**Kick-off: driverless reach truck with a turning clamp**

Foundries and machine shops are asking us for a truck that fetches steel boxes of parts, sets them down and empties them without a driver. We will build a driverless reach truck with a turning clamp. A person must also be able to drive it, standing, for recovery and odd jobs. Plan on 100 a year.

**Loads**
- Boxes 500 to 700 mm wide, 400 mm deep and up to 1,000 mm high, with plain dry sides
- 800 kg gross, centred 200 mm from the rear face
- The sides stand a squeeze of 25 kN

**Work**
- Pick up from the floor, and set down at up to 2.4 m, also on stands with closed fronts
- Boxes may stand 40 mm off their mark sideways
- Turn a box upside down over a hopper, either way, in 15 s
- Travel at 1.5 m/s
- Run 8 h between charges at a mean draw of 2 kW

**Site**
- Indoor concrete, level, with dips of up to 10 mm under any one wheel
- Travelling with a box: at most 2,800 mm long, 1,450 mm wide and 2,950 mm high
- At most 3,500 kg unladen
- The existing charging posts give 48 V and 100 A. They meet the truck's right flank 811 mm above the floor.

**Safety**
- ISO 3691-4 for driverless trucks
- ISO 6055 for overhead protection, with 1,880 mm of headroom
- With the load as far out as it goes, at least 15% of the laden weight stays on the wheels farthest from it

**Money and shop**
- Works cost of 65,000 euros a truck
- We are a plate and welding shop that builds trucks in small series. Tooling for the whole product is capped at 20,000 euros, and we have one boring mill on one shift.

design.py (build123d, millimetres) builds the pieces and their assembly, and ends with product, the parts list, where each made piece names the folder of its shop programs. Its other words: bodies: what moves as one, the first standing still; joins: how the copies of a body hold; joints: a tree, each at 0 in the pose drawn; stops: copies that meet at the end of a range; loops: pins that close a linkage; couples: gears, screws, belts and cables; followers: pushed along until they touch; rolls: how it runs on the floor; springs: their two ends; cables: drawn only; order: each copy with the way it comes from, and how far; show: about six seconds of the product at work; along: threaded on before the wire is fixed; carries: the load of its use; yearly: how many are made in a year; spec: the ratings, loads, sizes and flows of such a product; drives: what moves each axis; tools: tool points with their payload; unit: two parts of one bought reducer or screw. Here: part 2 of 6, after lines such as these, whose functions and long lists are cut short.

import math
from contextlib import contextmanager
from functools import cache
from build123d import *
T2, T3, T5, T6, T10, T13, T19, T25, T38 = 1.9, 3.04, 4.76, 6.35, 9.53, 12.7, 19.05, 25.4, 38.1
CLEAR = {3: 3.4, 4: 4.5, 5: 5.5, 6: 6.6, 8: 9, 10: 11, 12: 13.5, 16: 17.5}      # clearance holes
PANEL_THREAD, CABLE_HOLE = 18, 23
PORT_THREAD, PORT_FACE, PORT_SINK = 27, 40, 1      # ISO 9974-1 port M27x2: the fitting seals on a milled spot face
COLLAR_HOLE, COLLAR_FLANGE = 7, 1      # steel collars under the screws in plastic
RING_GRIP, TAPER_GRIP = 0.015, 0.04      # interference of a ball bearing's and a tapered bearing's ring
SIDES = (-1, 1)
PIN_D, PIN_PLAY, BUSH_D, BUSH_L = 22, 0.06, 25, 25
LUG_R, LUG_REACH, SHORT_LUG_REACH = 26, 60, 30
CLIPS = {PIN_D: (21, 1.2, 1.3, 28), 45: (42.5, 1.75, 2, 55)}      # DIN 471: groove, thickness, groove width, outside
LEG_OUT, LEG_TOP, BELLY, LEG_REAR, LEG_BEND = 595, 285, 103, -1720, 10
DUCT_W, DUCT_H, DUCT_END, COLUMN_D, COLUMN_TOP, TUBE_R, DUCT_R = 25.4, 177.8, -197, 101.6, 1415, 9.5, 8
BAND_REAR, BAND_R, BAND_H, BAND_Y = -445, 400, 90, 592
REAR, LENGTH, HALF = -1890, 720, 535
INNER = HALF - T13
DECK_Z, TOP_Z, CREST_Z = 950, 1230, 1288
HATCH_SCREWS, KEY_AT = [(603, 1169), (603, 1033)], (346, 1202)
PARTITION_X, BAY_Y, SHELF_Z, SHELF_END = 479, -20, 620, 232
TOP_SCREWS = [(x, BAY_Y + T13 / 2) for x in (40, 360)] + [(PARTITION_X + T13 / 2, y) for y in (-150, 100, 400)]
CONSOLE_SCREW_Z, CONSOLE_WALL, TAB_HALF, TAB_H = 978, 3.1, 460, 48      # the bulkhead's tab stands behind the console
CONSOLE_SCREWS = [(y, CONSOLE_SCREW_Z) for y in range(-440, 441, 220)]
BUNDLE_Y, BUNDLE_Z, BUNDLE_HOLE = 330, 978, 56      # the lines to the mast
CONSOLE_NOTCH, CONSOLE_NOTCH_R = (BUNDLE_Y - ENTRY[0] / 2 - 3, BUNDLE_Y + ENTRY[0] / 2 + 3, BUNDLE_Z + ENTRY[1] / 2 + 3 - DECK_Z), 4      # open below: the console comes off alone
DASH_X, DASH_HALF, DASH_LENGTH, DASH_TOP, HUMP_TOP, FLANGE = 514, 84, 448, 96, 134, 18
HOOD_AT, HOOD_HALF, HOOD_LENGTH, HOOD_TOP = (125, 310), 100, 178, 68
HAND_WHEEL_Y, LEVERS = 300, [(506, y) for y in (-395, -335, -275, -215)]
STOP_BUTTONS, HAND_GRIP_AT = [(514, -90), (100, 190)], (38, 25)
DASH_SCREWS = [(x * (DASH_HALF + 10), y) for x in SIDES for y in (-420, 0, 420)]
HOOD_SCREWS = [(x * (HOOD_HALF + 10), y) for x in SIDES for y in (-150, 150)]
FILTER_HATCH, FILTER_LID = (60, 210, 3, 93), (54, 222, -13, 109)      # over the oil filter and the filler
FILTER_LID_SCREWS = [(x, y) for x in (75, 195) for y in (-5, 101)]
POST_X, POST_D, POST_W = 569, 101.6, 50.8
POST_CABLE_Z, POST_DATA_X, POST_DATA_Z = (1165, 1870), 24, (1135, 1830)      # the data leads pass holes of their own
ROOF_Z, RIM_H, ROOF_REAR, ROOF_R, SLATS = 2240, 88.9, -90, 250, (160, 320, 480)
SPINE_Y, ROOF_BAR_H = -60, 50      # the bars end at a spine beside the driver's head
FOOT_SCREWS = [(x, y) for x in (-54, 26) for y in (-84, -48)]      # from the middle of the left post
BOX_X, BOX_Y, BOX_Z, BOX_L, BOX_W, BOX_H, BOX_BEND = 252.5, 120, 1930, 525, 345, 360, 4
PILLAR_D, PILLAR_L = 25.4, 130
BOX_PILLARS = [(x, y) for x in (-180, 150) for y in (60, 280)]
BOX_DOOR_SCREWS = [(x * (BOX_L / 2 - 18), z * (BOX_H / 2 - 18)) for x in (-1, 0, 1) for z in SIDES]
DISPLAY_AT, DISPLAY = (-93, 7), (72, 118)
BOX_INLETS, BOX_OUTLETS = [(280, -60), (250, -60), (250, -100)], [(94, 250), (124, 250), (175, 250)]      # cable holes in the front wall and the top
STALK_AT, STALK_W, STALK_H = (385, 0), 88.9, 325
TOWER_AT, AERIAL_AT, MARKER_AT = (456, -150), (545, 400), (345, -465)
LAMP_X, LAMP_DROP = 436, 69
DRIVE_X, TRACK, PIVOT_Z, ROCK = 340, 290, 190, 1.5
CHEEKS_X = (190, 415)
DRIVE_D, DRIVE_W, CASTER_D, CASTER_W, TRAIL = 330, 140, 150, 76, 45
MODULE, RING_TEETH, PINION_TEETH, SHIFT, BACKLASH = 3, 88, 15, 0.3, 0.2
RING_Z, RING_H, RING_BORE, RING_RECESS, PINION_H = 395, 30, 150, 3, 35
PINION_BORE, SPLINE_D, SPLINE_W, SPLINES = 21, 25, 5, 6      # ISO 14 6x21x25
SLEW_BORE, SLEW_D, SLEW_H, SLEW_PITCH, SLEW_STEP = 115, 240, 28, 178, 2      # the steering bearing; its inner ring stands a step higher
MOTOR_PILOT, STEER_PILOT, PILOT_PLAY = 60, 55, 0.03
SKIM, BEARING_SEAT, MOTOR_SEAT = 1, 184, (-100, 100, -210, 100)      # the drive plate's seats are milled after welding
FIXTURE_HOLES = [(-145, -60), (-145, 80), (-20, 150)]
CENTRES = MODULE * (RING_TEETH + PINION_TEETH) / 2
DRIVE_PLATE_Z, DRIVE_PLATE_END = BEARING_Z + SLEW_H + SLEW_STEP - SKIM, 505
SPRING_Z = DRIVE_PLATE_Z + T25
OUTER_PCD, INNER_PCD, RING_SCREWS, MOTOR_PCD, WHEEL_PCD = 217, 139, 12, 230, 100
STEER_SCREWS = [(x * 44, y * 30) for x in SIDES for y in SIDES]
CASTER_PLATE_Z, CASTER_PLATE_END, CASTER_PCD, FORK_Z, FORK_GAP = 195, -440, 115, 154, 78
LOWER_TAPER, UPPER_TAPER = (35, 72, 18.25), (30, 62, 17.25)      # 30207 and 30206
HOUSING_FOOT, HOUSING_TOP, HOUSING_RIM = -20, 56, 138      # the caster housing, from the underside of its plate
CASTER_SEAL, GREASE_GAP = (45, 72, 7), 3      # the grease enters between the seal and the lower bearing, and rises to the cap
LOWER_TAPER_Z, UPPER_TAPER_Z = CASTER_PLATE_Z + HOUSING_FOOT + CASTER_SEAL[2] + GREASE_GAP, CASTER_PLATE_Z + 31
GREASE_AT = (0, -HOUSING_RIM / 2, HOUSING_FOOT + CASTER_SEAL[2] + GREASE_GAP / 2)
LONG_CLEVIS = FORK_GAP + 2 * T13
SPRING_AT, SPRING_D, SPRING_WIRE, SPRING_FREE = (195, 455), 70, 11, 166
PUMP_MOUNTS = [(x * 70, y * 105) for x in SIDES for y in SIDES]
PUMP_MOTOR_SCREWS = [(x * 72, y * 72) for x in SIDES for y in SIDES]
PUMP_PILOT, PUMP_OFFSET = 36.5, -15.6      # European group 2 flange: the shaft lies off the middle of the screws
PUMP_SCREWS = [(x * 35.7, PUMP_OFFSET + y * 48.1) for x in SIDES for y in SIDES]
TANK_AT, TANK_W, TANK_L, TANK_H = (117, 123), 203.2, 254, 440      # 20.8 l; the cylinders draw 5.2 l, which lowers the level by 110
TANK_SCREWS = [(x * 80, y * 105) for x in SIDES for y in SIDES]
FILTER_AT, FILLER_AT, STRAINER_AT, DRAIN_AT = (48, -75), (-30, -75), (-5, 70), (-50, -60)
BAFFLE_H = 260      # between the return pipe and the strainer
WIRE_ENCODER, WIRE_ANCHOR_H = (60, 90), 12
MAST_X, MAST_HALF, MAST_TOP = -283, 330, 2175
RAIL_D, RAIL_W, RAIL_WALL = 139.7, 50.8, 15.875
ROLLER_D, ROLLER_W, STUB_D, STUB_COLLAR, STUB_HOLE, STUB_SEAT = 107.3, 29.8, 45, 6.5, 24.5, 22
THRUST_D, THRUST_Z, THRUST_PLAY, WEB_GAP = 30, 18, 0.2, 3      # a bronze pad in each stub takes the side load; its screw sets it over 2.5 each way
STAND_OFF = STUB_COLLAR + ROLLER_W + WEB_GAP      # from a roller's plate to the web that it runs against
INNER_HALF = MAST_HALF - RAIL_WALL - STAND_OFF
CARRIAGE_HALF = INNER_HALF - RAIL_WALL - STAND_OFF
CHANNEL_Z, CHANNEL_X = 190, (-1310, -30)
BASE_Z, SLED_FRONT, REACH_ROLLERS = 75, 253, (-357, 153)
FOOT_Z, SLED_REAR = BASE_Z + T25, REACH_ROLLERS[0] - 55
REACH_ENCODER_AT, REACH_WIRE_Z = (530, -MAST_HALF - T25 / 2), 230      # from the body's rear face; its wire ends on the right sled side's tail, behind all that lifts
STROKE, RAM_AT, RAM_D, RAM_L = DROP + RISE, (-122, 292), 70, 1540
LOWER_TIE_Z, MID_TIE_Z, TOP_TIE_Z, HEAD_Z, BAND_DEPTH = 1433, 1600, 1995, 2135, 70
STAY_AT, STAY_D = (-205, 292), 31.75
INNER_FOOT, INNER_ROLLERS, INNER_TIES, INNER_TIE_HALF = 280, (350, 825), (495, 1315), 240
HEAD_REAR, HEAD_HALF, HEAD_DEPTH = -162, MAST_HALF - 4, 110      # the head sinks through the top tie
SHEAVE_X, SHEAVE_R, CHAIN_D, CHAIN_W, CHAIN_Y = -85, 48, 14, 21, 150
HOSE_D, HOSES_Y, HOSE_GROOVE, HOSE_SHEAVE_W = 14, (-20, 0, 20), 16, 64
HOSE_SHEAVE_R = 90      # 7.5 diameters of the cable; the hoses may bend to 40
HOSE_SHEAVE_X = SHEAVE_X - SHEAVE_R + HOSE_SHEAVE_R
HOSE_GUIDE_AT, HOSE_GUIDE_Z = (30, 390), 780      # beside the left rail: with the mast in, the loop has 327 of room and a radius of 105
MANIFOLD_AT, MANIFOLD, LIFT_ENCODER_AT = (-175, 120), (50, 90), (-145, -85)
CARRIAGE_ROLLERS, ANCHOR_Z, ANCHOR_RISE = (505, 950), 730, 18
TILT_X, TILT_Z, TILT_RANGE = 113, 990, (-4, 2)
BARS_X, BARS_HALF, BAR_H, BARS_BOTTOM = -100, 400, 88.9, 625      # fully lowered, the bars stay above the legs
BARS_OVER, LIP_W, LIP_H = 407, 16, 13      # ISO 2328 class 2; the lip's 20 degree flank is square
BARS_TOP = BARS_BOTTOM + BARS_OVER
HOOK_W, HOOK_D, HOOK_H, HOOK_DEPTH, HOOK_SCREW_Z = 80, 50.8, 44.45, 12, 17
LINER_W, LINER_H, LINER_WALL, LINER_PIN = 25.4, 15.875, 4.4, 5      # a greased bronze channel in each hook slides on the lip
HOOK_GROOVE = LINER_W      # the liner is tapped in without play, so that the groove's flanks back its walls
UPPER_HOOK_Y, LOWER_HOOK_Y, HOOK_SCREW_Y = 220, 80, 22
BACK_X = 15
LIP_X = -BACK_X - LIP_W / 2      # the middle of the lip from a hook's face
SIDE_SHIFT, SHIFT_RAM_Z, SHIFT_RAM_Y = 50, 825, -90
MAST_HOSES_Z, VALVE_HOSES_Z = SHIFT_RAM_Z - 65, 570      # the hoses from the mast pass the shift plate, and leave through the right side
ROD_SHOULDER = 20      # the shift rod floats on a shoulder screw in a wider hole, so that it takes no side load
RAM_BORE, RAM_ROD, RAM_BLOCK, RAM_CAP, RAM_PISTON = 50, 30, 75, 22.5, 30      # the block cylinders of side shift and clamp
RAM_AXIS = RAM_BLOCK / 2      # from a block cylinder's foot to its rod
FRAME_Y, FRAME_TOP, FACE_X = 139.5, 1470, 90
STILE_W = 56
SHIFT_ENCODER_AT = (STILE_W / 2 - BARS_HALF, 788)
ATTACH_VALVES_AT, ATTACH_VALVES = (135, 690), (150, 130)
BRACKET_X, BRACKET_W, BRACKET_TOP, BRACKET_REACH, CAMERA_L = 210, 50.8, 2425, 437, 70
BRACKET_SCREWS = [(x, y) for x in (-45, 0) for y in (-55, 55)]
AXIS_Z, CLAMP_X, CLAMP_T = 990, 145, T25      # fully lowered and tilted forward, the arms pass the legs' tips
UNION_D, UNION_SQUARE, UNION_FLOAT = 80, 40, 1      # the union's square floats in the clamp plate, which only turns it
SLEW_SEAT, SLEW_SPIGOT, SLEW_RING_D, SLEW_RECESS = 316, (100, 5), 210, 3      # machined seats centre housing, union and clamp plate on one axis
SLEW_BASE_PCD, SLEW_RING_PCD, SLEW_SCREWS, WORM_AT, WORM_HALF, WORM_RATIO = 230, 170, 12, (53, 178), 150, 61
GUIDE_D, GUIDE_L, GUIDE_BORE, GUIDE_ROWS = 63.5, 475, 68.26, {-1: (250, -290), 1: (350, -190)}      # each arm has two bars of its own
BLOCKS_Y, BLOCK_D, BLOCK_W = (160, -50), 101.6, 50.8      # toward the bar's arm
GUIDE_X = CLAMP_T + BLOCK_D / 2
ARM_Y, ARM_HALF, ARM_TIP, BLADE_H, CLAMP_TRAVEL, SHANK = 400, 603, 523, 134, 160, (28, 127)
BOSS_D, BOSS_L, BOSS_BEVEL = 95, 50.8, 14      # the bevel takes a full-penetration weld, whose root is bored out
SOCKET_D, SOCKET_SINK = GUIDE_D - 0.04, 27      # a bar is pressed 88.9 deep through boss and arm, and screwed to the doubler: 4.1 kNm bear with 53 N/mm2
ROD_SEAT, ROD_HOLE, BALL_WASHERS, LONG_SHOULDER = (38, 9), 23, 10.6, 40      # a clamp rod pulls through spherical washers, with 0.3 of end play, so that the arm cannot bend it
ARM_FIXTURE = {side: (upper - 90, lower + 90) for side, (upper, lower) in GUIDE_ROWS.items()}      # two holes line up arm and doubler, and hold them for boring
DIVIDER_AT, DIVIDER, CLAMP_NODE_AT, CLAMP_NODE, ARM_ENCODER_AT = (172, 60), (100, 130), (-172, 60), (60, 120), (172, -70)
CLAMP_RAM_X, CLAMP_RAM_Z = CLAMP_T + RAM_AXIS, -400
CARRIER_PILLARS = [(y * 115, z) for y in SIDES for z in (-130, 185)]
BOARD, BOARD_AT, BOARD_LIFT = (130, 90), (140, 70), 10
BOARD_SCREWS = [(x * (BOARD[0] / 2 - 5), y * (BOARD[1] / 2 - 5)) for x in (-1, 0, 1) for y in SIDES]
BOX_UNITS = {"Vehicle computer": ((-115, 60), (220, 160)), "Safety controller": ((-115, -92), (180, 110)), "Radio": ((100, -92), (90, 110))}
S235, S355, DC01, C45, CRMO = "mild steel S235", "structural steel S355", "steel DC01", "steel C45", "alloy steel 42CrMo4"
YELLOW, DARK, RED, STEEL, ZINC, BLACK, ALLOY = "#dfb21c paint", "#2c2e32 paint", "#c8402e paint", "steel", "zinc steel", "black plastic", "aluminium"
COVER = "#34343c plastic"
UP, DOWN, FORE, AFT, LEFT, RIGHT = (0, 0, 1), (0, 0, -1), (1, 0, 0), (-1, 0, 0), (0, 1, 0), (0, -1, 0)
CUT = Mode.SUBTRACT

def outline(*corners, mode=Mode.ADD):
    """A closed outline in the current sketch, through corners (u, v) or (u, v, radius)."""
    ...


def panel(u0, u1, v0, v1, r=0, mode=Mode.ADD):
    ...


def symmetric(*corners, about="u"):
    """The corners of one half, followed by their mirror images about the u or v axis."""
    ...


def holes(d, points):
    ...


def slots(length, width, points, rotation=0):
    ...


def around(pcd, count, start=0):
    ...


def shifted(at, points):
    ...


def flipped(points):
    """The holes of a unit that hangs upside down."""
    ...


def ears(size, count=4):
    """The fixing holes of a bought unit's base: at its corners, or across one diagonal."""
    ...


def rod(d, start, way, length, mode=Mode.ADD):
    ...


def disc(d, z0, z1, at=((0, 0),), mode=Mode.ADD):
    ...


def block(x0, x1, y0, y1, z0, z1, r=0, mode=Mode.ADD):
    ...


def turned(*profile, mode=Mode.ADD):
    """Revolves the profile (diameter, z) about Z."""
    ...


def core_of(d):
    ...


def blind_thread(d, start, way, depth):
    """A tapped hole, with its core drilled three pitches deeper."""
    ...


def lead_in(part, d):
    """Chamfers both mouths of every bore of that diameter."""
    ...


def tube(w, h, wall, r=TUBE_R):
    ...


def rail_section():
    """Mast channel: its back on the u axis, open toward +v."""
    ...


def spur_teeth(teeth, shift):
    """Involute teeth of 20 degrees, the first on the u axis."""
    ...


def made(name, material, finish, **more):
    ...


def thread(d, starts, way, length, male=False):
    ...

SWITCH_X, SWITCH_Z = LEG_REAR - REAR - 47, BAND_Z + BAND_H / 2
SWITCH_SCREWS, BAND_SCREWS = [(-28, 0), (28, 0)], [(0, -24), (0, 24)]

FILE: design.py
@made("Top plate", S235, DARK)
def make_top_plate():
    rear, front, edge = DASH_X - DASH_HALF - FLANGE, DASH_X + DASH_HALF + FLANGE, DASH_LENGTH + FLANGE + 2
    with BuildPart() as part:
        with BuildSketch():
            outline((0, BAY_Y - 5, 5), (rear, BAY_Y - 5, 10), (rear, -edge, 5), (front, -edge, 5), (front, edge, 5), (POST_X - POST_D / 2 - 3, edge), (POST_X - POST_D / 2 - 3, INNER - 2), (0, INNER - 2, 30))
            holes(CLEAR[6], TOP_SCREWS)
            holes(5, shifted((DASH_X, 0), DASH_SCREWS) + shifted(HOOD_AT, HOOD_SCREWS))
            holes(PANEL_THREAD, [(DASH_X + 6, HAND_WHEEL_Y), *LEVERS, *STOP_BUTTONS])
            holes(8, [HAND_GRIP_AT])
            panel(*FILTER_HATCH, 12, CUT)
            holes(5, FILTER_LID_SCREWS)
        extrude(amount=T6)
    return part.part


@made("Filter lid", DC01, DARK)
def make_filter_lid():
    with BuildPart() as part:
        with BuildSketch():
            panel(*FILTER_LID, 12)
            holes(CLEAR[5], FILTER_LID_SCREWS)
        extrude(amount=T3)
    return part.part


def console_body(grow):
    """The console's inside, or with grow its outside; X = 0 is the bulkhead's face, Z = 0 the deck. It runs on past the trimmed edges."""
    with BuildPart() as part:
        with BuildSketch(Plane.XZ):
            outline((-160, -150), (0, -150), (0, 58, 200), (-36, 370, 70), (-160, 385))
            if grow:
                offset(amount=grow, kind=Kind.INTERSECTION)
        extrude(amount=INNER, both=True)
        with BuildSketch():
            outline(*symmetric((20, INNER - 13), (-140, INNER - 4)))
            if grow:
                offset(amount=grow, kind=Kind.INTERSECTION)
        extrude(amount=500, both=True, mode=Mode.INTERSECT)
        fillet([e for e in part.edges() if abs(e.center().Y) > INNER - 20 and e.center().X > -135 and e.center().Z > -140], 30 + grow)
    return part.part


CONSOLE_BACK = POST_X + POST_D / 2 + 1 - LENGTH


@made("Console", "ABS", COVER)
def make_console():
    with BuildPart() as part:
        add(console_body(CONSOLE_WALL))
        add(console_body(0), mode=CUT)
        block(CONSOLE_BACK, 20, -HALF, HALF, 1, 500, mode=Mode.INTERSECT)
        for y, z in CONSOLE_SCREWS:
            rod(COLLAR_HOLE, (-1, y, z - DECK_Z), FORE, 10, CUT)
        with BuildSketch(Plane.YZ):
            panel(*CONSOLE_NOTCH[:2], -10, CONSOLE_NOTCH[2], CONSOLE_NOTCH_R)
        extrude(amount=10, both=True, mode=CUT)
    return part.part


def loaf(crown, half, grow):
    """A drafted, rounded hump on Z = 0: crown is its outline (y, z, radius) from end to end, half its half width at the foot."""
    with BuildPart() as part:
        with BuildSketch(Plane.YZ):
            outline((crown[0][0], -40), *crown[1:-1], (crown[-1][0], -40))
            if grow:
                offset(amount=grow, kind=Kind.INTERSECTION)
        extrude(amount=half + 20, both=True)
        with BuildSketch(Plane.XZ):
            outline(*symmetric((half + 1, -30), (half - 24, 170), about="v"))
            if grow:
                offset(amount=grow, kind=Kind.INTERSECTION)
        extrude(amount=600, both=True, mode=Mode.INTERSECT)
        fillet([e for e in part.edges() if abs(e.center().X) > 20 and e.center().Z > -25], 24 + grow)
    return part.part


def dash_body(grow):
    return loaf([(-DASH_LENGTH, 0), (16 - DASH_LENGTH, DASH_TOP, 36), (30, DASH_TOP, 300), (200, HUMP_TOP, 250), (DASH_LENGTH - 24, HUMP_TOP, 70), (DASH_LENGTH, 0)], DASH_HALF, grow)


def hood_body(grow):
    return loaf([(-HOOD_LENGTH, 0), (24 - HOOD_LENGTH, HOOD_TOP, 36), (HOOD_LENGTH - 24, HOOD_TOP, 36), (HOOD_LENGTH, 0)], HOOD_HALF, grow)


def formed_hump(body, half, length, screws, controls):
    with BuildPart() as part:
        add(body(CONSOLE_WALL))
        block(-half - FLANGE, half + FLANGE, -length - FLANGE, length + FLANGE, 0, CONSOLE_WALL)
        add(body(0), mode=CUT)
        split(bisect_by=Plane.XY, keep=Keep.TOP)
        disc(COLLAR_HOLE, 0, CONSOLE_WALL, screws, CUT)
        disc(CABLE_HOLE, 20, 200, controls, CUT)
    return part.part


@made("Dash", "ABS", COVER)
def make_dash():
    return formed_hump(dash_body, DASH_HALF, DASH_LENGTH, DASH_SCREWS, [(6, HAND_WHEEL_Y), *shifted((-DASH_X, 0), LEVERS + STOP_BUTTONS[:1])])


@made("Arm rest", "ABS", "#463538 plastic")
def make_arm_rest():
    return formed_hump(hood_body, HOOD_HALF, HOOD_LENGTH, HOOD_SCREWS, shifted((-HOOD_AT[0], -HOOD_AT[1]), STOP_BUTTONS[1:]))


@made("Bumper band", "spring steel", RED)
def make_bumper_band():
    end = LEG_REAR - REAR - 3
    with BuildPart() as part:
        with BuildSketch():
            outline((end, BAND_Y), (BAND_REAR, BAND_Y, BAND_R), (BAND_REAR, -BAND_Y, BAND_R), (end, -BAND_Y), (end, T2 - BAND_Y),
                    (BAND_REAR + T2, T2 - BAND_Y, BAND_R - T2), (BAND_REAR + T2, BAND_Y - T2, BAND_R - T2), (end, BAND_Y - T2))
        extrude(amount=BAND_H / 2, both=True)
        for x, z in BAND_SCREWS:
            rod(CLEAR[6], (SWITCH_X + x, -BAND_Y, z), LEFT, 2 * BAND_Y, CUT)
    return part.part


# ======== Tank and pump bracket
@made("Tank shell", S235, DARK)
def make_tank_shell():
    with BuildPart() as part:
        with BuildSketch():
            tube(TANK_W, TANK_L, T5)
        extrude(amount=TANK_H)
    return part.part


def tank_base():
    with BuildPart() as part:
        with BuildSketch():
            RectangleRounded(TANK_W, TANK_L, TUBE_R)
            holes(CLEAR[6], [STRAINER_AT, DRAIN_AT])
        extrude(amount=T19)
    return part.part


@made("Tank base", S235, DARK)
def make_tank_base():
    with BuildPart() as part:
        add(tank_base())
        disc(PORT_THREAD, 0, T19, [STRAINER_AT, DRAIN_AT], CUT)
        disc(PORT_FACE, 0, PORT_SINK, [STRAINER_AT, DRAIN_AT], CUT)
        for p in TANK_SCREWS:
            blind_thread(8, (*p, 0), UP, 10)
    return part.part


@made("Tank baffle", S235, DARK)
def make_tank_baffle():      # the oil passes at its ends and over it
    with BuildPart() as part:
        with BuildSketch(Plane.XZ):
            panel(20 - TANK_W / 2, TANK_W / 2 - 20, 0, BAFFLE_H)
        extrude(amount=T6 / 2, both=True)
    return part.part


FILTER_SCREWS = around(84, 2)


@made("Tank lid", S235, DARK)
def make_tank_lid():
    with BuildPart() as part:
        with BuildSketch():
            RectangleRounded(TANK_W, TANK_L, TUBE_R)
            holes(62, [FILTER_AT])
            holes(6, shifted(FILTER_AT, FILTER_SCREWS))
            holes(PORT_THREAD, [FILLER_AT])
        extrude(amount=T10)
    return part.part


def pump_bracket(pilot):
    with BuildPart() as part:
        with BuildSketch():
            RectangleRounded(180, 246, 18)
            holes(pilot, [(0, 0)])
            holes(CLEAR[8], PUMP_MOUNTS)
            holes(8, PUMP_MOTOR_SCREWS + PUMP_SCREWS)
        extrude(amount=T13)
    return part.part


@made("Pump bracket", S235, DARK)
def make_pump_bracket():      # one bore centres both pump and motor
    return pump_bracket(PUMP_PILOT)


# ======== Rear axle
@made("Rocker cheek", S355, DARK)
def make_rocker_cheek():
    top, arm = DRIVE_PLATE_Z - PIVOT_Z, CASTER_PLATE_Z - PIVOT_Z
    with BuildPart() as part:
        with BuildSketch(Plane.YZ):
            outline((CASTER_PLATE_END + 20, arm - 14), (CASTER_PLATE_END + 20, arm + T25 + 12), (-200, 58), (8, 58, 12), (8, top), (150, top), (150, top - 25), (88, 140, 40), (88, 30, 40), (40, -48, 40), (-45, -48, 40), (-135, arm - 14, 40))
            holes(BUSH_D, [(0, 0)])
        extrude(amount=T25 / 2, both=True)
        lead_in(part, BUSH_D)
    return part.part


def drive_plate(stock=0):
    rear, end = SPRING_AT[0] - DRIVE_X - 42, DRIVE_PLATE_END - TRACK
    with BuildPart() as part:
        with BuildSketch():
            outline((rear, 42 - TRACK, 10), (105, 42 - TRACK, 10), (105, -170, 30), (128, -130, 30), (128, 110, 30), (-60, end, 10), (rear, end, 10))
            holes(MOTOR_PILOT - stock, [(0, 0)])
            holes(STEER_PILOT - stock, [(0, -CENTRES)])
            holes(CLEAR[6], FIXTURE_HOLES)
        extrude(amount=T25)
    return part.part


@made("Drive plate", S355, DARK)
def make_drive_plate():      # faced and bored after welding
    with BuildPart() as part:
        add(drive_plate())
        block(*MOTOR_SEAT, T25 - SKIM, T25, 25, CUT)
        disc(BEARING_SEAT, 0, SKIM, mode=CUT)
        disc(CLEAR[8], 0, T25, around(INNER_PCD, RING_SCREWS), CUT)
        disc(12, 0, T25, around(MOTOR_PCD, 4, 45), CUT)
        disc(8, 0, T25, shifted((0, -CENTRES), STEER_SCREWS), CUT)
    return part.part


@made("Centring ring", S355, STEEL)
def make_centring_ring():      # pressed into the motor's bore from below, it centres the steering bearing on it
    low, high = SLEW_BORE - PILOT_PLAY, MOTOR_PILOT + 0.09
    with BuildPart() as part:
        turned((42, -10), (low - 2, -10), (low, -9), (low, 0), (high, 0), (high, 10), (high - 2, 11), (42, 11))
    return part.part


@made("Caster plate", S355, DARK)
def make_caster_plate():
    half = (CHEEKS_X[1] - CHEEKS_X[0] - T25) / 2
    with BuildPart() as part:
        with BuildSketch():
            panel(-half, half, CASTER_PLATE_END + TRACK, 150)
            holes(89, [(0, 0)])
            holes(10, around(CASTER_PCD, 4, 45))
        extrude(amount=T25)
    return part.part


@made("Caster housing", C45, STEEL)
def make_caster_housing():
    lower, upper = LOWER_TAPER_Z + LOWER_TAPER[2] - CASTER_PLATE_Z, UPPER_TAPER_Z - CASTER_PLATE_Z
    low, high, foot, top = LOWER_TAPER[1] - TAPER_GRIP, UPPER_TAPER[1] - TAPER_GRIP, HOUSING_FOOT, HOUSING_TOP
    with BuildPart() as part:
        turned((low + 1, foot), (HOUSING_RIM - 2, foot), (HOUSING_RIM, foot + 1), (HOUSING_RIM, 0), (88, 0), (88, top - 1), (86, top), (high + 1, top), (high, top - 0.5),
               (high, upper), (55, upper), (55, lower), (low, lower), (low, foot + 0.5))
        disc(CLEAR[10], foot, 0, around(CASTER_PCD, 4, 45), CUT)
        rod(core_of(6), GREASE_AT, LEFT, HOUSING_RIM / 2, CUT)
        rod(6, GREASE_AT, LEFT, 9, CUT)
    return part.part


KINGPIN_SEAT = LOWER_TAPER_Z - FORK_Z - T13
KINGPIN_THREAD = UPPER_TAPER_Z + UPPER_TAPER[2] - FORK_Z - T13


@made("Kingpin", S355, STEEL, threads=thread(30, [(0, 0, KINGPIN_THREAD)], UP, 12, male=True))
def make_kingpin():
    low, high, step, top = LOWER_TAPER[0] + TAPER_GRIP, UPPER_TAPER[0] - 0.01, KINGPIN_SEAT + LOWER_TAPER[2] + 4, KINGPIN_THREAD + 12
    shoulder, land = KINGPIN_THREAD - UPPER_TAPER[2], CASTER_SEAL[0]
    with BuildPart() as part:
        turned((0, -10), (28, -10), (30, -9), (30, 0), (62, 0), (62, 7), (land, 7), (land, KINGPIN_SEAT - 2), (land - 1.5, KINGPIN_SEAT), (low, KINGPIN_SEAT), (low, step), (low - 0.5, step + 1),
               (low - 0.5, shoulder), (high, shoulder), (high, KINGPIN_THREAD - 3), (27.6, KINGPIN_THREAD - 3), (27.6, KINGPIN_THREAD), (30, KINGPIN_THREAD), (30, top - 1.2), (27.6, top), (0, top))
    return part.part


@made("Fork crown", S355, DARK)
def make_fork_crown():
    with BuildPart() as part:
        with BuildSketch():
            panel(-TRAIL - 30, 48, -FORK_GAP / 2 - T13 - 6, FORK_GAP / 2 + T13 + 6, 8)
            holes(30.4, [(0, 0)])
        extrude(amount=T13)
    return part.part


@made("Fork cheek", S355, DARK)
def make_fork_cheek():
    with BuildPart() as part:
        with BuildSketch(Plane.XZ):
            outline((-24, FORK_Z - CASTER_D / 2), (-30, -30, 26), (24, -30, 26), (TRAIL + 40, FORK_Z - CASTER_D / 2))
            holes(PIN_D, [(0, 0)])
        extrude(amount=T13 / 2, both=True)
        lead_in(part, PIN_D)
    return part.part


@made("Ring gear", CRMO, STEEL)
def make_ring_gear():      # induction hardened; its bore centres the gearbox, its recess the bearing
    with BuildPart() as part:
        with BuildSketch():
            spur_teeth(RING_TEETH, -SHIFT)
            holes(RING_BORE, [(0, 0)])
            holes(CLEAR[8], around(OUTER_PCD, RING_SCREWS, 15))
        extrude(amount=RING_H)
        disc(SLEW_D + PILOT_PLAY, RING_H - RING_RECESS, RING_H, mode=CUT)
    return part.part


def straight_splines(core, outside, width):
    with BuildSketch() as section:
        with PolarLocations(0, SPLINES // 2):
            Rectangle(outside, width)
        Circle(outside / 2, mode=Mode.INTERSECT)
        Circle(core / 2)
    return section.sketch


@made("Steering pinion", CRMO, STEEL)
def make_steering_pinion():      # induction hardened; its splines bear 95 N/mm2 at the peak torque
    with BuildPart() as part:
        with BuildSketch():
            spur_teeth(PINION_TEETH, SHIFT)
        extrude(amount=PINION_H)
        extrude(straight_splines(PINION_BORE, SPLINE_D, SPLINE_W), PINION_H, mode=CUT)
    return part.part


@made("Axle spring", "spring steel", "black paint")
def make_axle_spring():
    with BuildPart() as part:
        disc(SPRING_D, 0, SHELF_Z - SPRING_Z)
        disc(SPRING_D - 2 * SPRING_WIRE, 0, SHELF_Z - SPRING_Z, mode=CUT)
    return part.part


# ======== Overhead guard and control box
POST_L = ROOF_Z - DECK_Z - T25
POST_WAYS = [(0, z) for z in POST_CABLE_Z] + [(POST_DATA_X, z) for z in POST_DATA_Z]


@made("Guard post", S355, DARK)
def make_guard_post():
    foot = DECK_Z + T25
    with BuildPart() as part:
        with BuildSketch():
            tube(POST_D, POST_W, T6)
        extrude(amount=POST_L)
        for x, z in HATCH_SCREWS:
            rod(6, (x - POST_X, 0, z - foot), RIGHT, POST_W, CUT)
        for x, z in POST_WAYS:
            rod(CABLE_HOLE, (-x, 0, z - foot), LEFT, POST_W, CUT)
    return part.part


@made("Post foot", S355, DARK)
def make_post_foot():
    with BuildPart() as part:
        with BuildSketch():
            panel(-74, POST_D / 2, -104, POST_W / 2 - 1, 4)
            holes(CLEAR[12], FOOT_SCREWS)
        extrude(amount=T25 / 2, both=True)
    return part.part


@made("Guard beam", S355, DARK)
def make_guard_beam():
    with BuildPart() as part:
        with BuildSketch(Plane.XZ):
            tube(POST_W, RIM_H, T5)
        extrude(amount=INNER - POST_W, both=True)
    return part.part


LAMP_SCREWS = [(-50, 0), (50, 0)]


@made("Roof rim", S235, DARK)
def make_roof_rim():
    end = POST_X - POST_D / 2
    with BuildPart() as part:
        with BuildSketch():
            outline((end, INNER - 5), (ROOF_REAR, INNER - 5, ROOF_R), (ROOF_REAR, 5 - INNER, ROOF_R), (end, 5 - INNER), (end, 5 + T10 - INNER),
                    (ROOF_REAR + T10, 5 + T10 - INNER, ROOF_R - T10), (ROOF_REAR + T10, INNER - 5 - T10, ROOF_R - T10), (end, INNER - 5 - T10))
        extrude(amount=-RIM_H)
        for x, _ in LAMP_SCREWS:
            rod(CLEAR[6], (LAMP_X + x, -INNER, -LAMP_DROP), LEFT, 30, CUT)
        rod(13.5, (LAMP_X, -INNER, -LAMP_DROP), LEFT, 30, CUT)
    return part.part


@made("Roof bar", S235, DARK)
def make_roof_bar():
    with BuildPart() as part:
        with BuildSketch(Plane.YZ):
            panel(SPINE_Y + T10 / 2, INNER - 5 - T10, -ROOF_BAR_H, 0)
        extrude(amount=T10 / 2, both=True)
    return part.part


@made("Roof spine", S235, DARK)
def make_roof_spine():
    with BuildPart() as part:
        with BuildSketch(Plane.XZ):
            panel(ROOF_REAR + T10, POST_X + POST_D / 2 - POST_W, -ROOF_BAR_H, 0)
        extrude(amount=T10 / 2, both=True)
    return part.part


RADOME = (70, 190)


@made("Roof plate", S235, DARK)
def make_roof_plate():
    with BuildPart() as part:
        with BuildSketch():
            outline(*symmetric((POST_X + POST_D / 2, INNER, TUBE_R), (ROOF_REAR - 5, INNER, ROOF_R + 5)))
            for x0, x1 in zip((20, *SLATS), SLATS):      # the driver looks up through these
                for y in (-410, -300):
                    panel(x0 + 20, x1 - 20, y - 35 + (x0 < 100) * 20, y + 35, 15, CUT)
            holes(CLEAR[10], shifted((BOX_X, BOX_Y), BOX_PILLARS))
            holes(50, [STALK_AT])
            holes(PANEL_THREAD, [TOWER_AT, AERIAL_AT, MARKER_AT])
        extrude(amount=T6)
    return part.part


@made("Scanner stalk", S235, "#5f7480 paint")
def make_scanner_stalk():
    with BuildPart() as part:
        with BuildSketch():
            tube(STALK_W, STALK_W, T5)
        extrude(amount=STALK_H)
        for y, z in ears(RADOME, 2):
            rod(5, (0, y, 195 + z), FORE, STALK_W, CUT)
        rod(13.5, (0, 0, 195), FORE, STALK_W, CUT)
    return part.part


SCANNER_SCREWS = [(x * 35, y * 56) for x in SIDES for y in SIDES]


@made("Scanner seat", S235, DARK)
def make_scanner_seat():
    with BuildPart() as part:
        with BuildSketch():
            RectangleRounded(120, 134, 10)
            holes(CLEAR[6], SCANNER_SCREWS)
            holes(40, [(0, 0)])
        extrude(amount=T6)
    return part.part


def pillar(length):
    with BuildPart() as part:
        turned((0, 0), (PILLAR_D - 2.4, 0), (PILLAR_D - 0.4, 1), (PILLAR_D - 0.4, length - 1), (PILLAR_D - 2.4, length), (0, length))
        blind_thread(10, (0, 0, 0), UP, 22)
        blind_thread(10, (0, 0, length), DOWN, 22)
    return part.part


@made("Pillar", "free-cutting steel 11SMnPb30", "blackened steel")
def make_pillar():
    return pillar(PILLAR_L)


@made("Box shell", DC01, DARK)
def make_box_shell():
    x, z, r = BOX_L / 2, BOX_H / 2, BOX_BEND
    with BuildPart() as part:
        with BuildSketch(Plane.XZ):
            outline((-x, z), (-x, -z, r + T3), (x, -z, r + T3), (x, z), (x - T3, z), (x - T3, T3 - z, r), (T3 - x, T3 - z, r), (T3 - x, z))
        extrude(amount=-BOX_W)
        for y, z in BOX_INLETS:
            rod(CABLE_HOLE, (0, y, z), FORE, BOX_L, CUT)
    return part.part


def box_section():
    x, z = BOX_L / 2 - T3, BOX_H / 2
    outline((-x, z - T5), (-x, T3 - z, BOX_BEND + 0.5), (x, T3 - z, BOX_BEND + 0.5), (x, z - T5))


@made("Box back", S235, DARK)
def make_box_back():
    with BuildPart() as part:
        with BuildSketch(Plane.XZ):
            box_section()
            holes(4, [p for at, size in BOX_UNITS.values() for p in shifted(at, ears(size, 2))])
            holes(3, shifted(BOARD_AT, BOARD_SCREWS))
        extrude(amount=T5)
    return part.part

@made("Box frame", S235, DARK)
def make_box_frame():
    with BuildPart() as part:
        with BuildSketch(Plane.XZ):
            box_section()
            RectangleRounded(BOX_L - 56, BOX_H - 56, 8, mode=CUT)
            holes(5, BOX_DOOR_SCREWS)
        extrude(amount=-T5)
    return part.part


@made("Box top", S235, DARK)
def make_box_top():
    with BuildPart() as part:
        with BuildSketch():
            panel(T3 - BOX_L / 2, BOX_L / 2 - T3, 0, BOX_W)
            holes(CLEAR[10], BOX_PILLARS)
            holes(CABLE_HOLE, BOX_OUTLETS)
        extrude(amount=-T5)
    return part.part


DISPLAY_SCREWS = [(x * (DISPLAY[0] / 2 + 10), z * (DISPLAY[1] / 2 - 5)) for x in SIDES for z in SIDES]


@made("Box door", DC01, DARK)
def make_box_door():
    with BuildPart() as part:
        with BuildSketch(Plane.XZ):
            RectangleRounded(BOX_L, BOX_H, BOX_BEND + T3)
            holes(CLEAR[5], BOX_DOOR_SCREWS)
            holes(CLEAR[4], shifted(DISPLAY_AT, DISPLAY_SCREWS))
            with Locations(DISPLAY_AT):
                RectangleRounded(*DISPLAY, 3, mode=CUT)
        extrude(amount=T2)
    return part.part


@made("Interface board", "FR4", "green")
def make_interface_board():
    with BuildPart() as part:
        with BuildSketch():
            Rectangle(*BOARD)
            holes(3.2, BOARD_SCREWS)
        extrude(amount=1.6)
    return part.part


# ======== Reach carriage and mast
@made("Sled base", S355, DARK)
def make_sled_base():
    with BuildPart() as part:
        with BuildSketch():
            panel(-200, SLED_FRONT, -MAST_HALF - T25, MAST_HALF + T25)
            holes(CLEAR[12], [(RAM_AT[0], s * RAM_AT[1]) for s in SIDES])
        extrude(amount=T25)
    return part.part


@made("Sled side", S355, DARK)
def make_sled_side():
    rear, low = SLED_REAR, CHANNEL_Z + 62
    with BuildPart() as part:
        with BuildSketch(Plane.XZ):
            outline((rear, FOOT_Z + 25, 15), (-210, FOOT_Z), (SLED_FRONT, FOOT_Z), (SLED_FRONT, low, 15), (110, low, 40), (70, 410, 15), (-140, 410, 25), (-270, low, 30), (rear, low, 15))
            holes(STUB_HOLE, [(x, CHANNEL_Z) for x in REACH_ROLLERS])
        extrude(amount=T25 / 2, both=True)
        blind_thread(5, (rear, 0, REACH_WIRE_Z), FORE, 10)
    return part.part


@made("Sled front", S355, DARK)
def make_sled_front():
    with BuildPart() as part:
        with BuildSketch(Plane.YZ):
            outline(*symmetric((MAST_HALF, 0), (MAST_HALF, 150), (270, 150, 10), (225, 45, 20), about="v"))      # the shift frame comes down into the throat
        extrude(amount=-T19)
    return part.part


@made("Roller stub", S355, DARK)
def make_roller_stub():
    d, (groove, _, width, _), seat = STUB_D + 0.02, CLIPS[STUB_D], STUB_COLLAR + STUB_SEAT
    with BuildPart() as part:
        turned((12, -13), (STUB_HOLE - 2.3, -13), (STUB_HOLE - 0.3, -12), (STUB_HOLE - 0.3, 0), (56, 0), (56, STUB_COLLAR), (d, STUB_COLLAR), (d, seat), (groove, seat), (groove, seat + width),
               (d, seat + width), (d, seat + 5), (d - 2, seat + 6), (THRUST_D + 1, seat + 6), (THRUST_D, seat + 5.5), (THRUST_D, THRUST_Z - 3), (12, THRUST_Z - 3))
    return part.part


@made("Thrust pad", "phosphor bronze", "bronze")
def make_thrust_pad():      # runs greased on the channel's web
    d, length = THRUST_D - 0.06, STAND_OFF - THRUST_PLAY - THRUST_Z
    with BuildPart() as part:
        turned((0, 0), (d - 1, 0), (d, 0.5), (d, length - 1), (d - 2, length), (0, length))
    return part.part


@made("Outer rail", S355, DARK)
def make_outer_rail():
    with BuildPart() as part:
        with BuildSketch():
            rail_section()
        extrude(amount=MAST_TOP - FOOT_Z)
    return part.part


@made("Inner rail", S355, DARK)
def make_inner_rail():
    with BuildPart() as part:
        with BuildSketch():
            rail_section()
        extrude(amount=MAST_TOP - INNER_FOOT)
        for z in INNER_ROLLERS:
            rod(STUB_HOLE, (0, 0, z - INNER_FOOT), LEFT, RAIL_WALL, CUT)
    return part.part


def tie_outline(rear, front, wide, *throat):
    """An outer tie: a horseshoe round the back of the mast, whose arms lie on the outer rails."""
    outline(*symmetric((rear, MAST_HALF + wide, 60), (front, MAST_HALF + wide, 15), (front, MAST_HALF), *throat))


@made("Lower tie", S355, DARK)
def make_lower_tie():
    with BuildPart() as part:
        with BuildSketch():
            tie_outline(-268, 62, 38, (RAM_AT[0] - 42, MAST_HALF, 10), (RAM_AT[0] - 42, INNER_TIE_HALF + 5, 10), (-98, INNER_TIE_HALF - 40, 10), (-98, 52, 8), (-150, 52, 15))
        extrude(amount=T38)
        for x, y in shifted(MANIFOLD_AT, flipped(ears(MANIFOLD, 2))):
            blind_thread(6, (x, y, 0), UP, 16)
    return part.part


@made("Middle tie", S355, DARK)
def make_middle_tie():
    rail = -RAIL_D / 2
    with BuildPart() as part:
        with BuildSketch():
            tie_outline(-262, 52, 24, (rail, MAST_HALF), (rail, MAST_HALF - RAIL_W), (rail - 4, MAST_HALF - RAIL_W), (rail - 4, INNER_TIE_HALF + 3), (-98, INNER_TIE_HALF + 3, 5))
            holes(RAM_D + 2, [(RAM_AT[0], s * RAM_AT[1]) for s in SIDES])
            holes(CLEAR[16], [(SHEAVE_X - SHEAVE_R, s * CHAIN_Y) for s in SIDES])
            slots(86, 24, [(SHEAVE_X - SHEAVE_R, 8)], 90)
            holes(5, shifted(LIFT_ENCODER_AT, ears(WIRE_ENCODER, 2)))
        extrude(amount=T19)
    return part.part


@made("Tie band", S355, DARK)
def make_tie_band():
    rear, y, r = -228, MAST_HALF, 25
    with BuildPart() as part:
        with BuildSketch():
            outline((48, y + T10), (rear, y + T10, r + T10), (rear, -y - T10, r + T10), (48, -y - T10), (48, -y), (rear + T10, -y, r), (rear + T10, y, r), (48, y))
        extrude(amount=-BAND_DEPTH)
    return part.part


@made("Top tie", S355, DARK)
def make_top_tie():
    with BuildPart() as part:
        with BuildSketch():
            tie_outline(-298, 42, 28, (HEAD_REAR - 6, MAST_HALF, 10))
        extrude(amount=T25)
    return part.part


@made("Top gusset", S355, DARK)
def make_top_gusset():
    with BuildPart() as part:
        with BuildSketch(Plane.XZ):
            outline((-250, 0), (-212, -62, 30), (-135, -85, 60), (-76, -190), (-45, -190), (-45, -58, 15), (36, -58, 20), (36, 0))
        extrude(amount=T13 / 2, both=True)
    return part.part


@made("Lower gusset", S355, DARK)
def make_lower_gusset():
    with BuildPart() as part:
        with BuildSketch(Plane.XZ):
            outline((-200, 0), (-160, -340, 20), (-76, -400), (-40, -400), (-40, 0))
        extrude(amount=T13 / 2, both=True)
    return part.part


@made("Hose guide", S235, DARK)
def make_hose_guide():
    with BuildPart() as part:
        with BuildSketch():
            (x, y), r = HOSE_GUIDE_AT, BUNDLE_HOLE / 2 + 12
            outline((-RAIL_D / 2 + 10, MAST_HALF), (RAIL_D / 2 - 10, MAST_HALF), (x + r, y - 20, 30), (x + r, y + r, 30), (x - r, y + r, 30))
            holes(BUNDLE_HOLE, [HOSE_GUIDE_AT])
        extrude(amount=T10)
    return part.part


@made("Stay", S235, DARK)
def make_stay():
    with BuildPart() as part:
        disc(STAY_D, 0, TOP_TIE_Z - MID_TIE_Z - T19)
    return part.part


@made("Inner tie", S355, DARK)
def make_inner_tie():
    with BuildPart() as part:
        with BuildSketch(Plane.YZ):
            Rectangle(2 * INNER_TIE_HALF, 130)
        extrude(amount=-T19)
    return part.part


@made("Head plate", S355, DARK)
def make_head_plate():
    rail, gap = -RAIL_D / 2, LONG_CLEVIS / 2 - T19      # the hose sheave stands in the gap
    with BuildPart() as part:
        with BuildSketch():
            outline(*symmetric((HEAD_REAR, HEAD_HALF), (rail - 5, HEAD_HALF), (rail - 5, INNER_HALF), (rail, INNER_HALF), (rail, CHAIN_Y + 40), (SHEAVE_X + LUG_R, CHAIN_Y + 40),
                               (SHEAVE_X + LUG_R, 100, 10), (HOSE_SHEAVE_X + LUG_R, 62, 10), (HOSE_SHEAVE_X + LUG_R, gap), (HOSE_SHEAVE_X - 85, gap, 8)))
            holes(CLEAR[12], [(RAM_AT[0], s * RAM_AT[1]) for s in SIDES])
        extrude(amount=T25)
    return part.part


@made("Head web", S355, DARK)
def make_head_web():
    with BuildPart() as part:
        with BuildSketch(Plane.YZ):
            panel(-HEAD_HALF, HEAD_HALF, -HEAD_DEPTH, 0)
        extrude(amount=T13)
    return part.part


@made("Head cheek", S355, DARK)
def make_head_cheek():
    with BuildPart() as part:
        with BuildSketch(Plane.XZ):
            panel(0, -RAIL_D / 2 - 5 - HEAD_REAR - T13, -HEAD_DEPTH, 0)
        extrude(amount=T10 / 2, both=True)
    return part.part


@made("Carriage stop", S355, DARK)
def make_carriage_stop():      # closes the top of an inner rail; the upper roller meets it 8 past full lift
    with BuildPart() as part:
        with BuildSketch():
            panel(RAIL_WALL + 0.3 - RAIL_D / 2, RAIL_D / 2 - RAIL_WALL - 0.3, RAIL_WALL, RAIL_W)
        extrude(amount=-T13)
    return part.part


@made("Sheave", C45, STEEL)
def make_sheave():      # for an LH0844 leaf chain
    half, tread, rim = T25 / 2, 2 * SHEAVE_R - CHAIN_D - 1, 2 * SHEAVE_R + 2
    with BuildPart() as part:
        turned((BUSH_D + 1, -half), (rim - 1, -half), (rim, 0.5 - half), (rim, -CHAIN_W / 2), (tread, -CHAIN_W / 2), (tread, CHAIN_W / 2), (rim, CHAIN_W / 2), (rim, half - 0.5), (rim - 1, half), (BUSH_D + 1, half), (BUSH_D, half - 0.5), (BUSH_D, 0.5 - half))
    return part.part


@made("Hose sheave", "acetal (POM)", BLACK)
def make_hose_sheave():
    half, flank, tread, rim, bore = HOSE_SHEAVE_W / 2, HOSE_GROOVE / 2, 2 * HOSE_SHEAVE_R - HOSE_D - 1, 2 * HOSE_SHEAVE_R + 4, PIN_D + 0.1
    grooves = [corner for y in HOSES_Y for corner in ((rim, y - flank), (tread, y - flank), (tread, y + flank), (rim, y + flank))]
    with BuildPart() as part:
        turned((bore + 2, -half), (rim - 1, -half), (rim, 0.5 - half), *grooves, (rim, half - 0.5), (rim - 1, half), (bore + 2, half), (bore, half - 1), (bore, 1 - half))
    return part.part


# ======== Lift carriage and fork frame
CARRIAGE_X, CARRIAGE_WEB = (-62, 60), (520, 620)


@made("Carriage side", S355, DARK)
def make_carriage_side():
    rear, front = CARRIAGE_X
    with BuildPart() as part:
        with BuildSketch(Plane.XZ):
            outline((rear, CARRIAGE_ROLLERS[0] - 55, 20), (front, CARRIAGE_ROLLERS[0] - 55, 20), (front, TILT_Z - 110, 30), (TILT_X + 28, TILT_Z - 26, 27), (TILT_X + 28, TILT_Z + 28, 27), (rear, TILT_Z + 28, 40))
            holes(STUB_HOLE, [(0, z) for z in CARRIAGE_ROLLERS])
            holes(BUSH_D, [(TILT_X, TILT_Z)])
        extrude(amount=T25 / 2, both=True)
        lead_in(part, BUSH_D)
    return part.part


@made("Anchor plate", S355, DARK)
def make_anchor_plate():
    with BuildPart() as part:
        with BuildSketch():
            panel(*CARRIAGE_X, T25 - CARRIAGE_HALF, CARRIAGE_HALF - T25)
            holes(CLEAR[16], [(SHEAVE_X + SHEAVE_R, s * CHAIN_Y) for s in SIDES])
        extrude(amount=T25)
    return part.part


@made("Carriage web", S355, DARK)
def make_carriage_web():
    half = CARRIAGE_HALF - T25
    with BuildPart() as part:
        with BuildSketch(Plane.YZ):
            panel(-half, half, *CARRIAGE_WEB)
        extrude(amount=-T19)
    return part.part


ENCODER_SCREWS = ears((50, 56), 2)


@made("Fork bar", S355, DARK)
def make_fork_bar():
    """The face is at X = 0 and the lip's crest at Z = 0."""
    with BuildPart() as part:
        with BuildSketch(Plane.XZ):
            outline((0, 0), (-LIP_W, 0), (-LIP_W, -LIP_H), (-T38, -LIP_H), (-T38, -BAR_H), (0, -BAR_H))
        extrude(amount=BARS_HALF, both=True)
    return part.part


@made("Fork stile", S355, DARK)
def make_fork_stile():      # ties the ends of the bars; the right one carries the shift encoder
    with BuildPart() as part:
        with BuildSketch(Plane.YZ):
            panel(-STILE_W / 2, STILE_W / 2, BARS_BOTTOM + BAR_H, BARS_TOP - BAR_H)
            holes(5, shifted((0, SHIFT_ENCODER_AT[1]), ENCODER_SCREWS))
        extrude(amount=-T13)
    return part.part


BARS_BACK = BARS_X - T38 - MAST_X - TILT_X      # the back of the bars from the tilt pins


@made("Tilt upright", S355, DARK)
def make_tilt_upright():
    upper, lower = BARS_TOP - BAR_H - TILT_Z, BARS_BOTTOM + BAR_H - TILT_Z
    with BuildPart() as part:
        with BuildSketch(Plane.XZ):
            outline((-28, 28, 27), (BARS_BACK, 28), (BARS_BACK, upper), (BARS_BACK + T38, upper), (BARS_BACK + T38, lower), (BARS_BACK, lower), (BARS_BACK, lower - 65), (-28, lower - 40, 20))
            holes(PIN_D, [(0, 0)])
            holes(ROD_SHOULDER + 3, [(BARS_BACK + T38 + BACK_X - RAM_AXIS, SHIFT_RAM_Z - TILT_Z)])
        extrude(amount=T19 / 2, both=True)
        lead_in(part, PIN_D)
    return part.part


@made("Tilt ear", S355, DARK)
def make_tilt_ear():
    with BuildPart() as part:
        with BuildSketch(Plane.XZ):
            outline((-28, 28, 27), (BARS_BACK, 28), (BARS_BACK, -42), (-28, -28, 27))
            holes(PIN_D, [(0, 0)])
        extrude(amount=T19 / 2, both=True)
        lead_in(part, PIN_D)
    return part.part


# ======== Side shift frame
@made("Hook", "ductile iron", DARK)
def make_hook():
    """Its face is at X = 0; the lip's crest bears at Z = 0."""
    with BuildPart() as part:
        with BuildSketch(Plane.XZ):
            panel(-HOOK_D, 0, -HOOK_DEPTH, HOOK_H - HOOK_DEPTH)
            panel(LIP_X - HOOK_GROOVE / 2, LIP_X + HOOK_GROOVE / 2, -HOOK_DEPTH, LINER_WALL, mode=CUT)
        extrude(amount=HOOK_W / 2, both=True)
        for s in SIDES:
            blind_thread(12, (0, s * HOOK_SCREW_Y, HOOK_SCREW_Z), AFT, 26)
        disc(LINER_PIN, LINER_WALL, HOOK_H - HOOK_DEPTH, [(LIP_X, 0)], CUT)      # the grease passes through the liner's hollow pin
        rod(6, (LIP_X, 0, HOOK_H - HOOK_DEPTH), DOWN, 9, CUT)
    return part.part


@made("Hook liner", "phosphor bronze", "bronze")
def make_hook_liner():
    """The lip's crest bears at Z = 0."""
    with BuildPart() as part:
        with BuildSketch(Plane.XZ):
            panel(-LINER_W / 2, LINER_W / 2, LINER_WALL - LINER_H, LINER_WALL)
            panel(LINER_WALL - LINER_W / 2, LINER_W / 2 - LINER_WALL, LINER_WALL - LINER_H, 0, mode=CUT)
        extrude(amount=HOOK_W / 2, both=True)
        disc(LINER_PIN, 0, LINER_WALL, mode=CUT)
    return part.part


def ram_screws(length):
    """The four screws of a block cylinder, across and along it."""
    return [(v, u) for u in (RAM_CAP / 2, length - RAM_CAP / 2) for v in (-26, 26)]


SHIFT_RAM_L, CLAMP_RAM_L = (stroke + 2 * RAM_CAP + RAM_PISTON for stroke in (2 * SIDE_SHIFT, CLAMP_TRAVEL))
UPPER_HOOK_SCREWS = [(s * UPPER_HOOK_Y + t * HOOK_SCREW_Y, BARS_TOP + HOOK_SCREW_Z) for s in SIDES for t in SIDES]
LOWER_HOOK_SCREWS = [(s * LOWER_HOOK_Y + t * HOOK_SCREW_Y, BARS_BOTTOM - 1 - HOOK_SCREW_Z) for s in SIDES for t in SIDES]
SHIFT_RAM_SCREWS = [(SHIFT_RAM_Y + u, SHIFT_RAM_Z + v) for v, u in ram_screws(SHIFT_RAM_L)]


@made("Shift plate", S355, DARK)
def make_shift_plate():
    with BuildPart() as part:
        with BuildSketch(Plane.YZ):
            outline(*symmetric((130, BARS_BOTTOM - 36, 10), (170, BARS_BOTTOM + 45, 20), (275, BARS_BOTTOM + 275, 30), (275, BARS_TOP + 38, 10), (178, BARS_TOP + 38, 10), (162, BARS_TOP + 10, 10),
                               (124, BARS_TOP + 10), (124, AXIS_Z - 128, 110), about="v"))      # the throat lets the union and the rotator's screws pass
            panel(-95, 95, MAST_HOSES_Z - 40, MAST_HOSES_Z + 20, 20, CUT)
            holes(CLEAR[12], UPPER_HOOK_SCREWS + LOWER_HOOK_SCREWS)
            holes(12, SHIFT_RAM_SCREWS)
        extrude(amount=T19)
    return part.part


FACE_Z = (-185, 250)      # the face plate's lower and upper edge from the axis


@made("Shift side", S355, DARK)
def make_shift_side():
    back, low, high = BACK_X + T19, AXIS_Z + FACE_Z[0], AXIS_Z + FACE_Z[1]
    with BuildPart() as part:
        with BuildSketch(Plane.XZ):
            outline((back, 490), (back, BARS_TOP + 16, 5), (-100, BARS_TOP + 16, 20), (-100, FRAME_TOP), (220, FRAME_TOP), (220, FRAME_TOP - 75, 10), (195, FRAME_TOP - 85, 10),
                    (195, high + 8, 15), (FACE_X + T25, high + 8), (FACE_X + T25, high), (FACE_X, high), (FACE_X, low), (220, low, 15), (220, 515, 30), (110, 515, 40))
            panel(-62, 160, 1283, 1392, 12, CUT)
            slots(124, 24, [(0, 1232)])      # the slit is as wide as the torch needs
            panel(-62, 50, 1075, 1175, 12, CUT)
            panel(back + 18, back + 98, VALVE_HOSES_Z - 30, VALVE_HOSES_Z + 25, 15, CUT)
            slots(84, 36, [(ATTACH_VALVES_AT[0], ATTACH_VALVES_AT[1] + 30)])
            holes(8, shifted(ATTACH_VALVES_AT, ears(ATTACH_VALVES)))
        extrude(amount=T19 / 2, both=True)
    return part.part


UNION_SCREWS, FACE_FIXTURE = around(120, 4, 45), [(y * 100, z) for y in SIDES for z in (-165, 225)]


def face_plate(stock=0):
    with BuildPart() as part:
        with BuildSketch(Plane.YZ):
            panel(-FRAME_Y - T19 / 2 - 12, FRAME_Y + T19 / 2 + 12, *FACE_Z)
            holes(UNION_D - stock, [(0, 0)])
            holes(CLEAR[6], FACE_FIXTURE)
        extrude(amount=T25)
    return part.part


@made("Face plate", S355, DARK)
def make_face_plate():      # faced and bored in one set-up after welding
    with BuildPart() as part:
        add(face_plate())
        rod(SLEW_SEAT, (T25, 0, 0), AFT, SKIM, CUT)
        rod(SLEW_SPIGOT[0], (T25, 0, 0), AFT, SKIM + SLEW_SPIGOT[1] + 1, CUT)
        for d, points in ((CLEAR[16], around(SLEW_BASE_PCD, SLEW_SCREWS, 15)), (6, UNION_SCREWS)):
            for p in points:
                rod(d, (0, *p), FORE, T25, CUT)
    return part.part


@made("Shift top", S355, DARK)
def make_shift_top():
    with BuildPart() as part:
        with BuildSketch():
            panel(-100, BRACKET_X + BRACKET_W / 2, -FRAME_Y - T19 / 2 - 8, FRAME_Y + T19 / 2 + 8, 6)
            panel(-120, -68, -95, 95, 15, CUT)      # clears the mast hoses when tilted back
            holes(10, shifted((BRACKET_X, 0), BRACKET_SCREWS))
            holes(CABLE_HOLE, [(BRACKET_X, 0)])
        extrude(amount=T13)
    return part.part


@made("Lifting boss", S355, DARK)
def make_lifting_boss():      # takes an eye bolt when the attachment is hung on
    with BuildPart() as part:
        with BuildSketch():
            Circle(28)
            holes(16, [(0, 0)])
        extrude(amount=T25)
    return part.part


BRACKET_L = BRACKET_TOP - FRAME_TOP - T13 - T10


@made("Bracket foot", S235, DARK)
def make_bracket_foot():
    with BuildPart() as part:
        with BuildSketch():
            panel(-62, BRACKET_W / 2, -72, 72, 4)
            holes(CLEAR[10], BRACKET_SCREWS)
            holes(CABLE_HOLE, [(0, 0)])
        extrude(amount=T10)
    return part.part


@made("Bracket post", S235, DARK)
def make_bracket_post():
    with BuildPart() as part:
        with BuildSketch():
            tube(BRACKET_W, BRACKET_W, T5)
        extrude(amount=BRACKET_L + BRACKET_W)
        split(bisect_by=Plane((0, 0, BRACKET_L - BRACKET_W / 2), z_dir=(1, 0, 1)), keep=Keep.BOTTOM)
    return part.part


CAMERA_SCREWS = (-14, -34)


@made("Bracket arm", S235, DARK)
def make_bracket_arm():
    with BuildPart() as part:
        with BuildSketch(Plane.YZ.offset(BRACKET_REACH)):
            tube(BRACKET_W, BRACKET_W, T5)
        extrude(amount=-BRACKET_REACH - BRACKET_W)
        split(bisect_by=Plane((0, 0, 0), z_dir=(1, 0, 1)), keep=Keep.TOP)
        disc(CLEAR[5], 0, BRACKET_W, [(BRACKET_REACH + x, 0) for x in CAMERA_SCREWS], CUT)
    return part.part


# ======== Clamp
BLOCKS = [(s * y, z) for s in SIDES for z in GUIDE_ROWS[s] for y in BLOCKS_Y]
CLAMP_FIXTURE = [(y * 225, z) for y in SIDES for z in (-330, 170)]
DRIVE_SQUARE, DRIVE_CORNER, RING_SEAT = UNION_SQUARE + 2 * UNION_FLOAT, 7, SLEW_RING_D + 0.1
CLAMP_RAM_SCREWS = [(s * (2 + u), CLAMP_RAM_Z + v) for s in SIDES for v, u in ram_screws(CLAMP_RAM_L)]
ARM_ENCODERS = {s: (s * ARM_ENCODER_AT[0], ARM_ENCODER_AT[1]) for s in SIDES}


def clamp_plate(stock=0):
    with BuildPart() as part:
        with BuildSketch(Plane.YZ):
            panel(-250, 250, CLAMP_RAM_Z - 50, GUIDE_ROWS[1][0] + 70, 20)
            RectangleRounded(DRIVE_SQUARE - stock, DRIVE_SQUARE - stock, DRIVE_CORNER, mode=CUT)
            holes(CLEAR[6], CLAMP_FIXTURE)
        extrude(amount=CLAMP_T)
    return part.part


@made("Clamp plate", S355, DARK)
def make_clamp_plate():      # its recess and its square are milled in one set-up after welding
    with BuildPart() as part:
        add(clamp_plate())
        rod(RING_SEAT, (0, 0, 0), FORE, SLEW_RECESS, CUT)
        with BuildSketch(Plane.YZ):
            for d, points in ((CLEAR[16], around(SLEW_RING_PCD, SLEW_SCREWS, 15)), (12, CLAMP_RAM_SCREWS), (10, CARRIER_PILLARS), (6, shifted(DIVIDER_AT, ears(DIVIDER, 2))),
                              (5, shifted(CLAMP_NODE_AT, ears(CLAMP_NODE, 2)) + [p for at in ARM_ENCODERS.values() for p in shifted(at, ears(WIRE_ENCODER, 2))])):
                with Locations(*points):
                    Circle(d / 2)
        extrude(amount=CLAMP_T, mode=CUT)
    return part.part


@made("Guide block", S355, DARK)
def make_guide_block():      # welded to the clamp plate; the four rows are then line-bored in one set-up
    """The bore runs along Z; the foot is toward -X."""
    with BuildPart() as part:
        with BuildSketch():
            Rectangle(BLOCK_D, BLOCK_D)
            holes(GUIDE_BORE, [(0, 0)])
        extrude(amount=BLOCK_W / 2, both=True)
        chamfer(part.edges().filter_by(GeomType.CIRCLE).sort_by(Axis.Z)[-1], 0.5)
    return part.part


@made("Guide bar", "hardened shaft steel", "chrome")
def make_guide_bar():      # ground and induction-hardened as sold; its core is soft
    with BuildPart() as part:
        disc(GUIDE_D, -T38, GUIDE_L)
        blind_thread(12, (0, 0, -T38), UP, 26)
    return part.part


def socket_boss(bore):
    with BuildPart() as part:
        turned((bore, 0), (BOSS_D - 2 * BOSS_BEVEL, 0), (BOSS_D, BOSS_BEVEL), (BOSS_D, BOSS_L - 1), (BOSS_D - 2, BOSS_L), (bore, BOSS_L))
    return part.part


@made("Socket boss", S355, DARK)
def make_socket_boss():      # bored with its arm after welding
    with BuildPart() as part:
        add(socket_boss(SOCKET_D))
        chamfer(part.edges().filter_by(GeomType.CIRCLE).group_by(Axis.Z)[-1].sort_by(SortBy.RADIUS)[0], 0.5)
    return part.part


def arm_blank(side, stock=0):
    rear, front = SHANK
    with BuildPart() as part:
        with BuildSketch(Plane.XZ):
            outline((rear, ARM_HALF - 100, 30), (rear + 50, ARM_HALF, 12), (front, ARM_HALF, 12), (front, BLADE_H - ARM_HALF, 16), (ARM_TIP, BLADE_H - ARM_HALF, 10),
                    (ARM_TIP, -ARM_HALF, 6), (rear + 62, -ARM_HALF, 45), (rear, 150 - ARM_HALF, 60))
            holes(ROD_HOLE, [(CLAMP_RAM_X, CLAMP_RAM_Z)])
            holes(SOCKET_D - stock, [(GUIDE_X, z) for z in GUIDE_ROWS[side]])
            holes(CLEAR[6], [(GUIDE_X, z) for z in ARM_FIXTURE[side]])
        extrude(amount=T38 / 2, both=True)
    return part.part


def arm(side):
    with BuildPart() as part:
        add(arm_blank(side))
        rod(ROD_SEAT[0], (CLAMP_RAM_X, side * T38 / 2, CLAMP_RAM_Z), (0, -side, 0), ROD_SEAT[1], CUT)
    return part.part
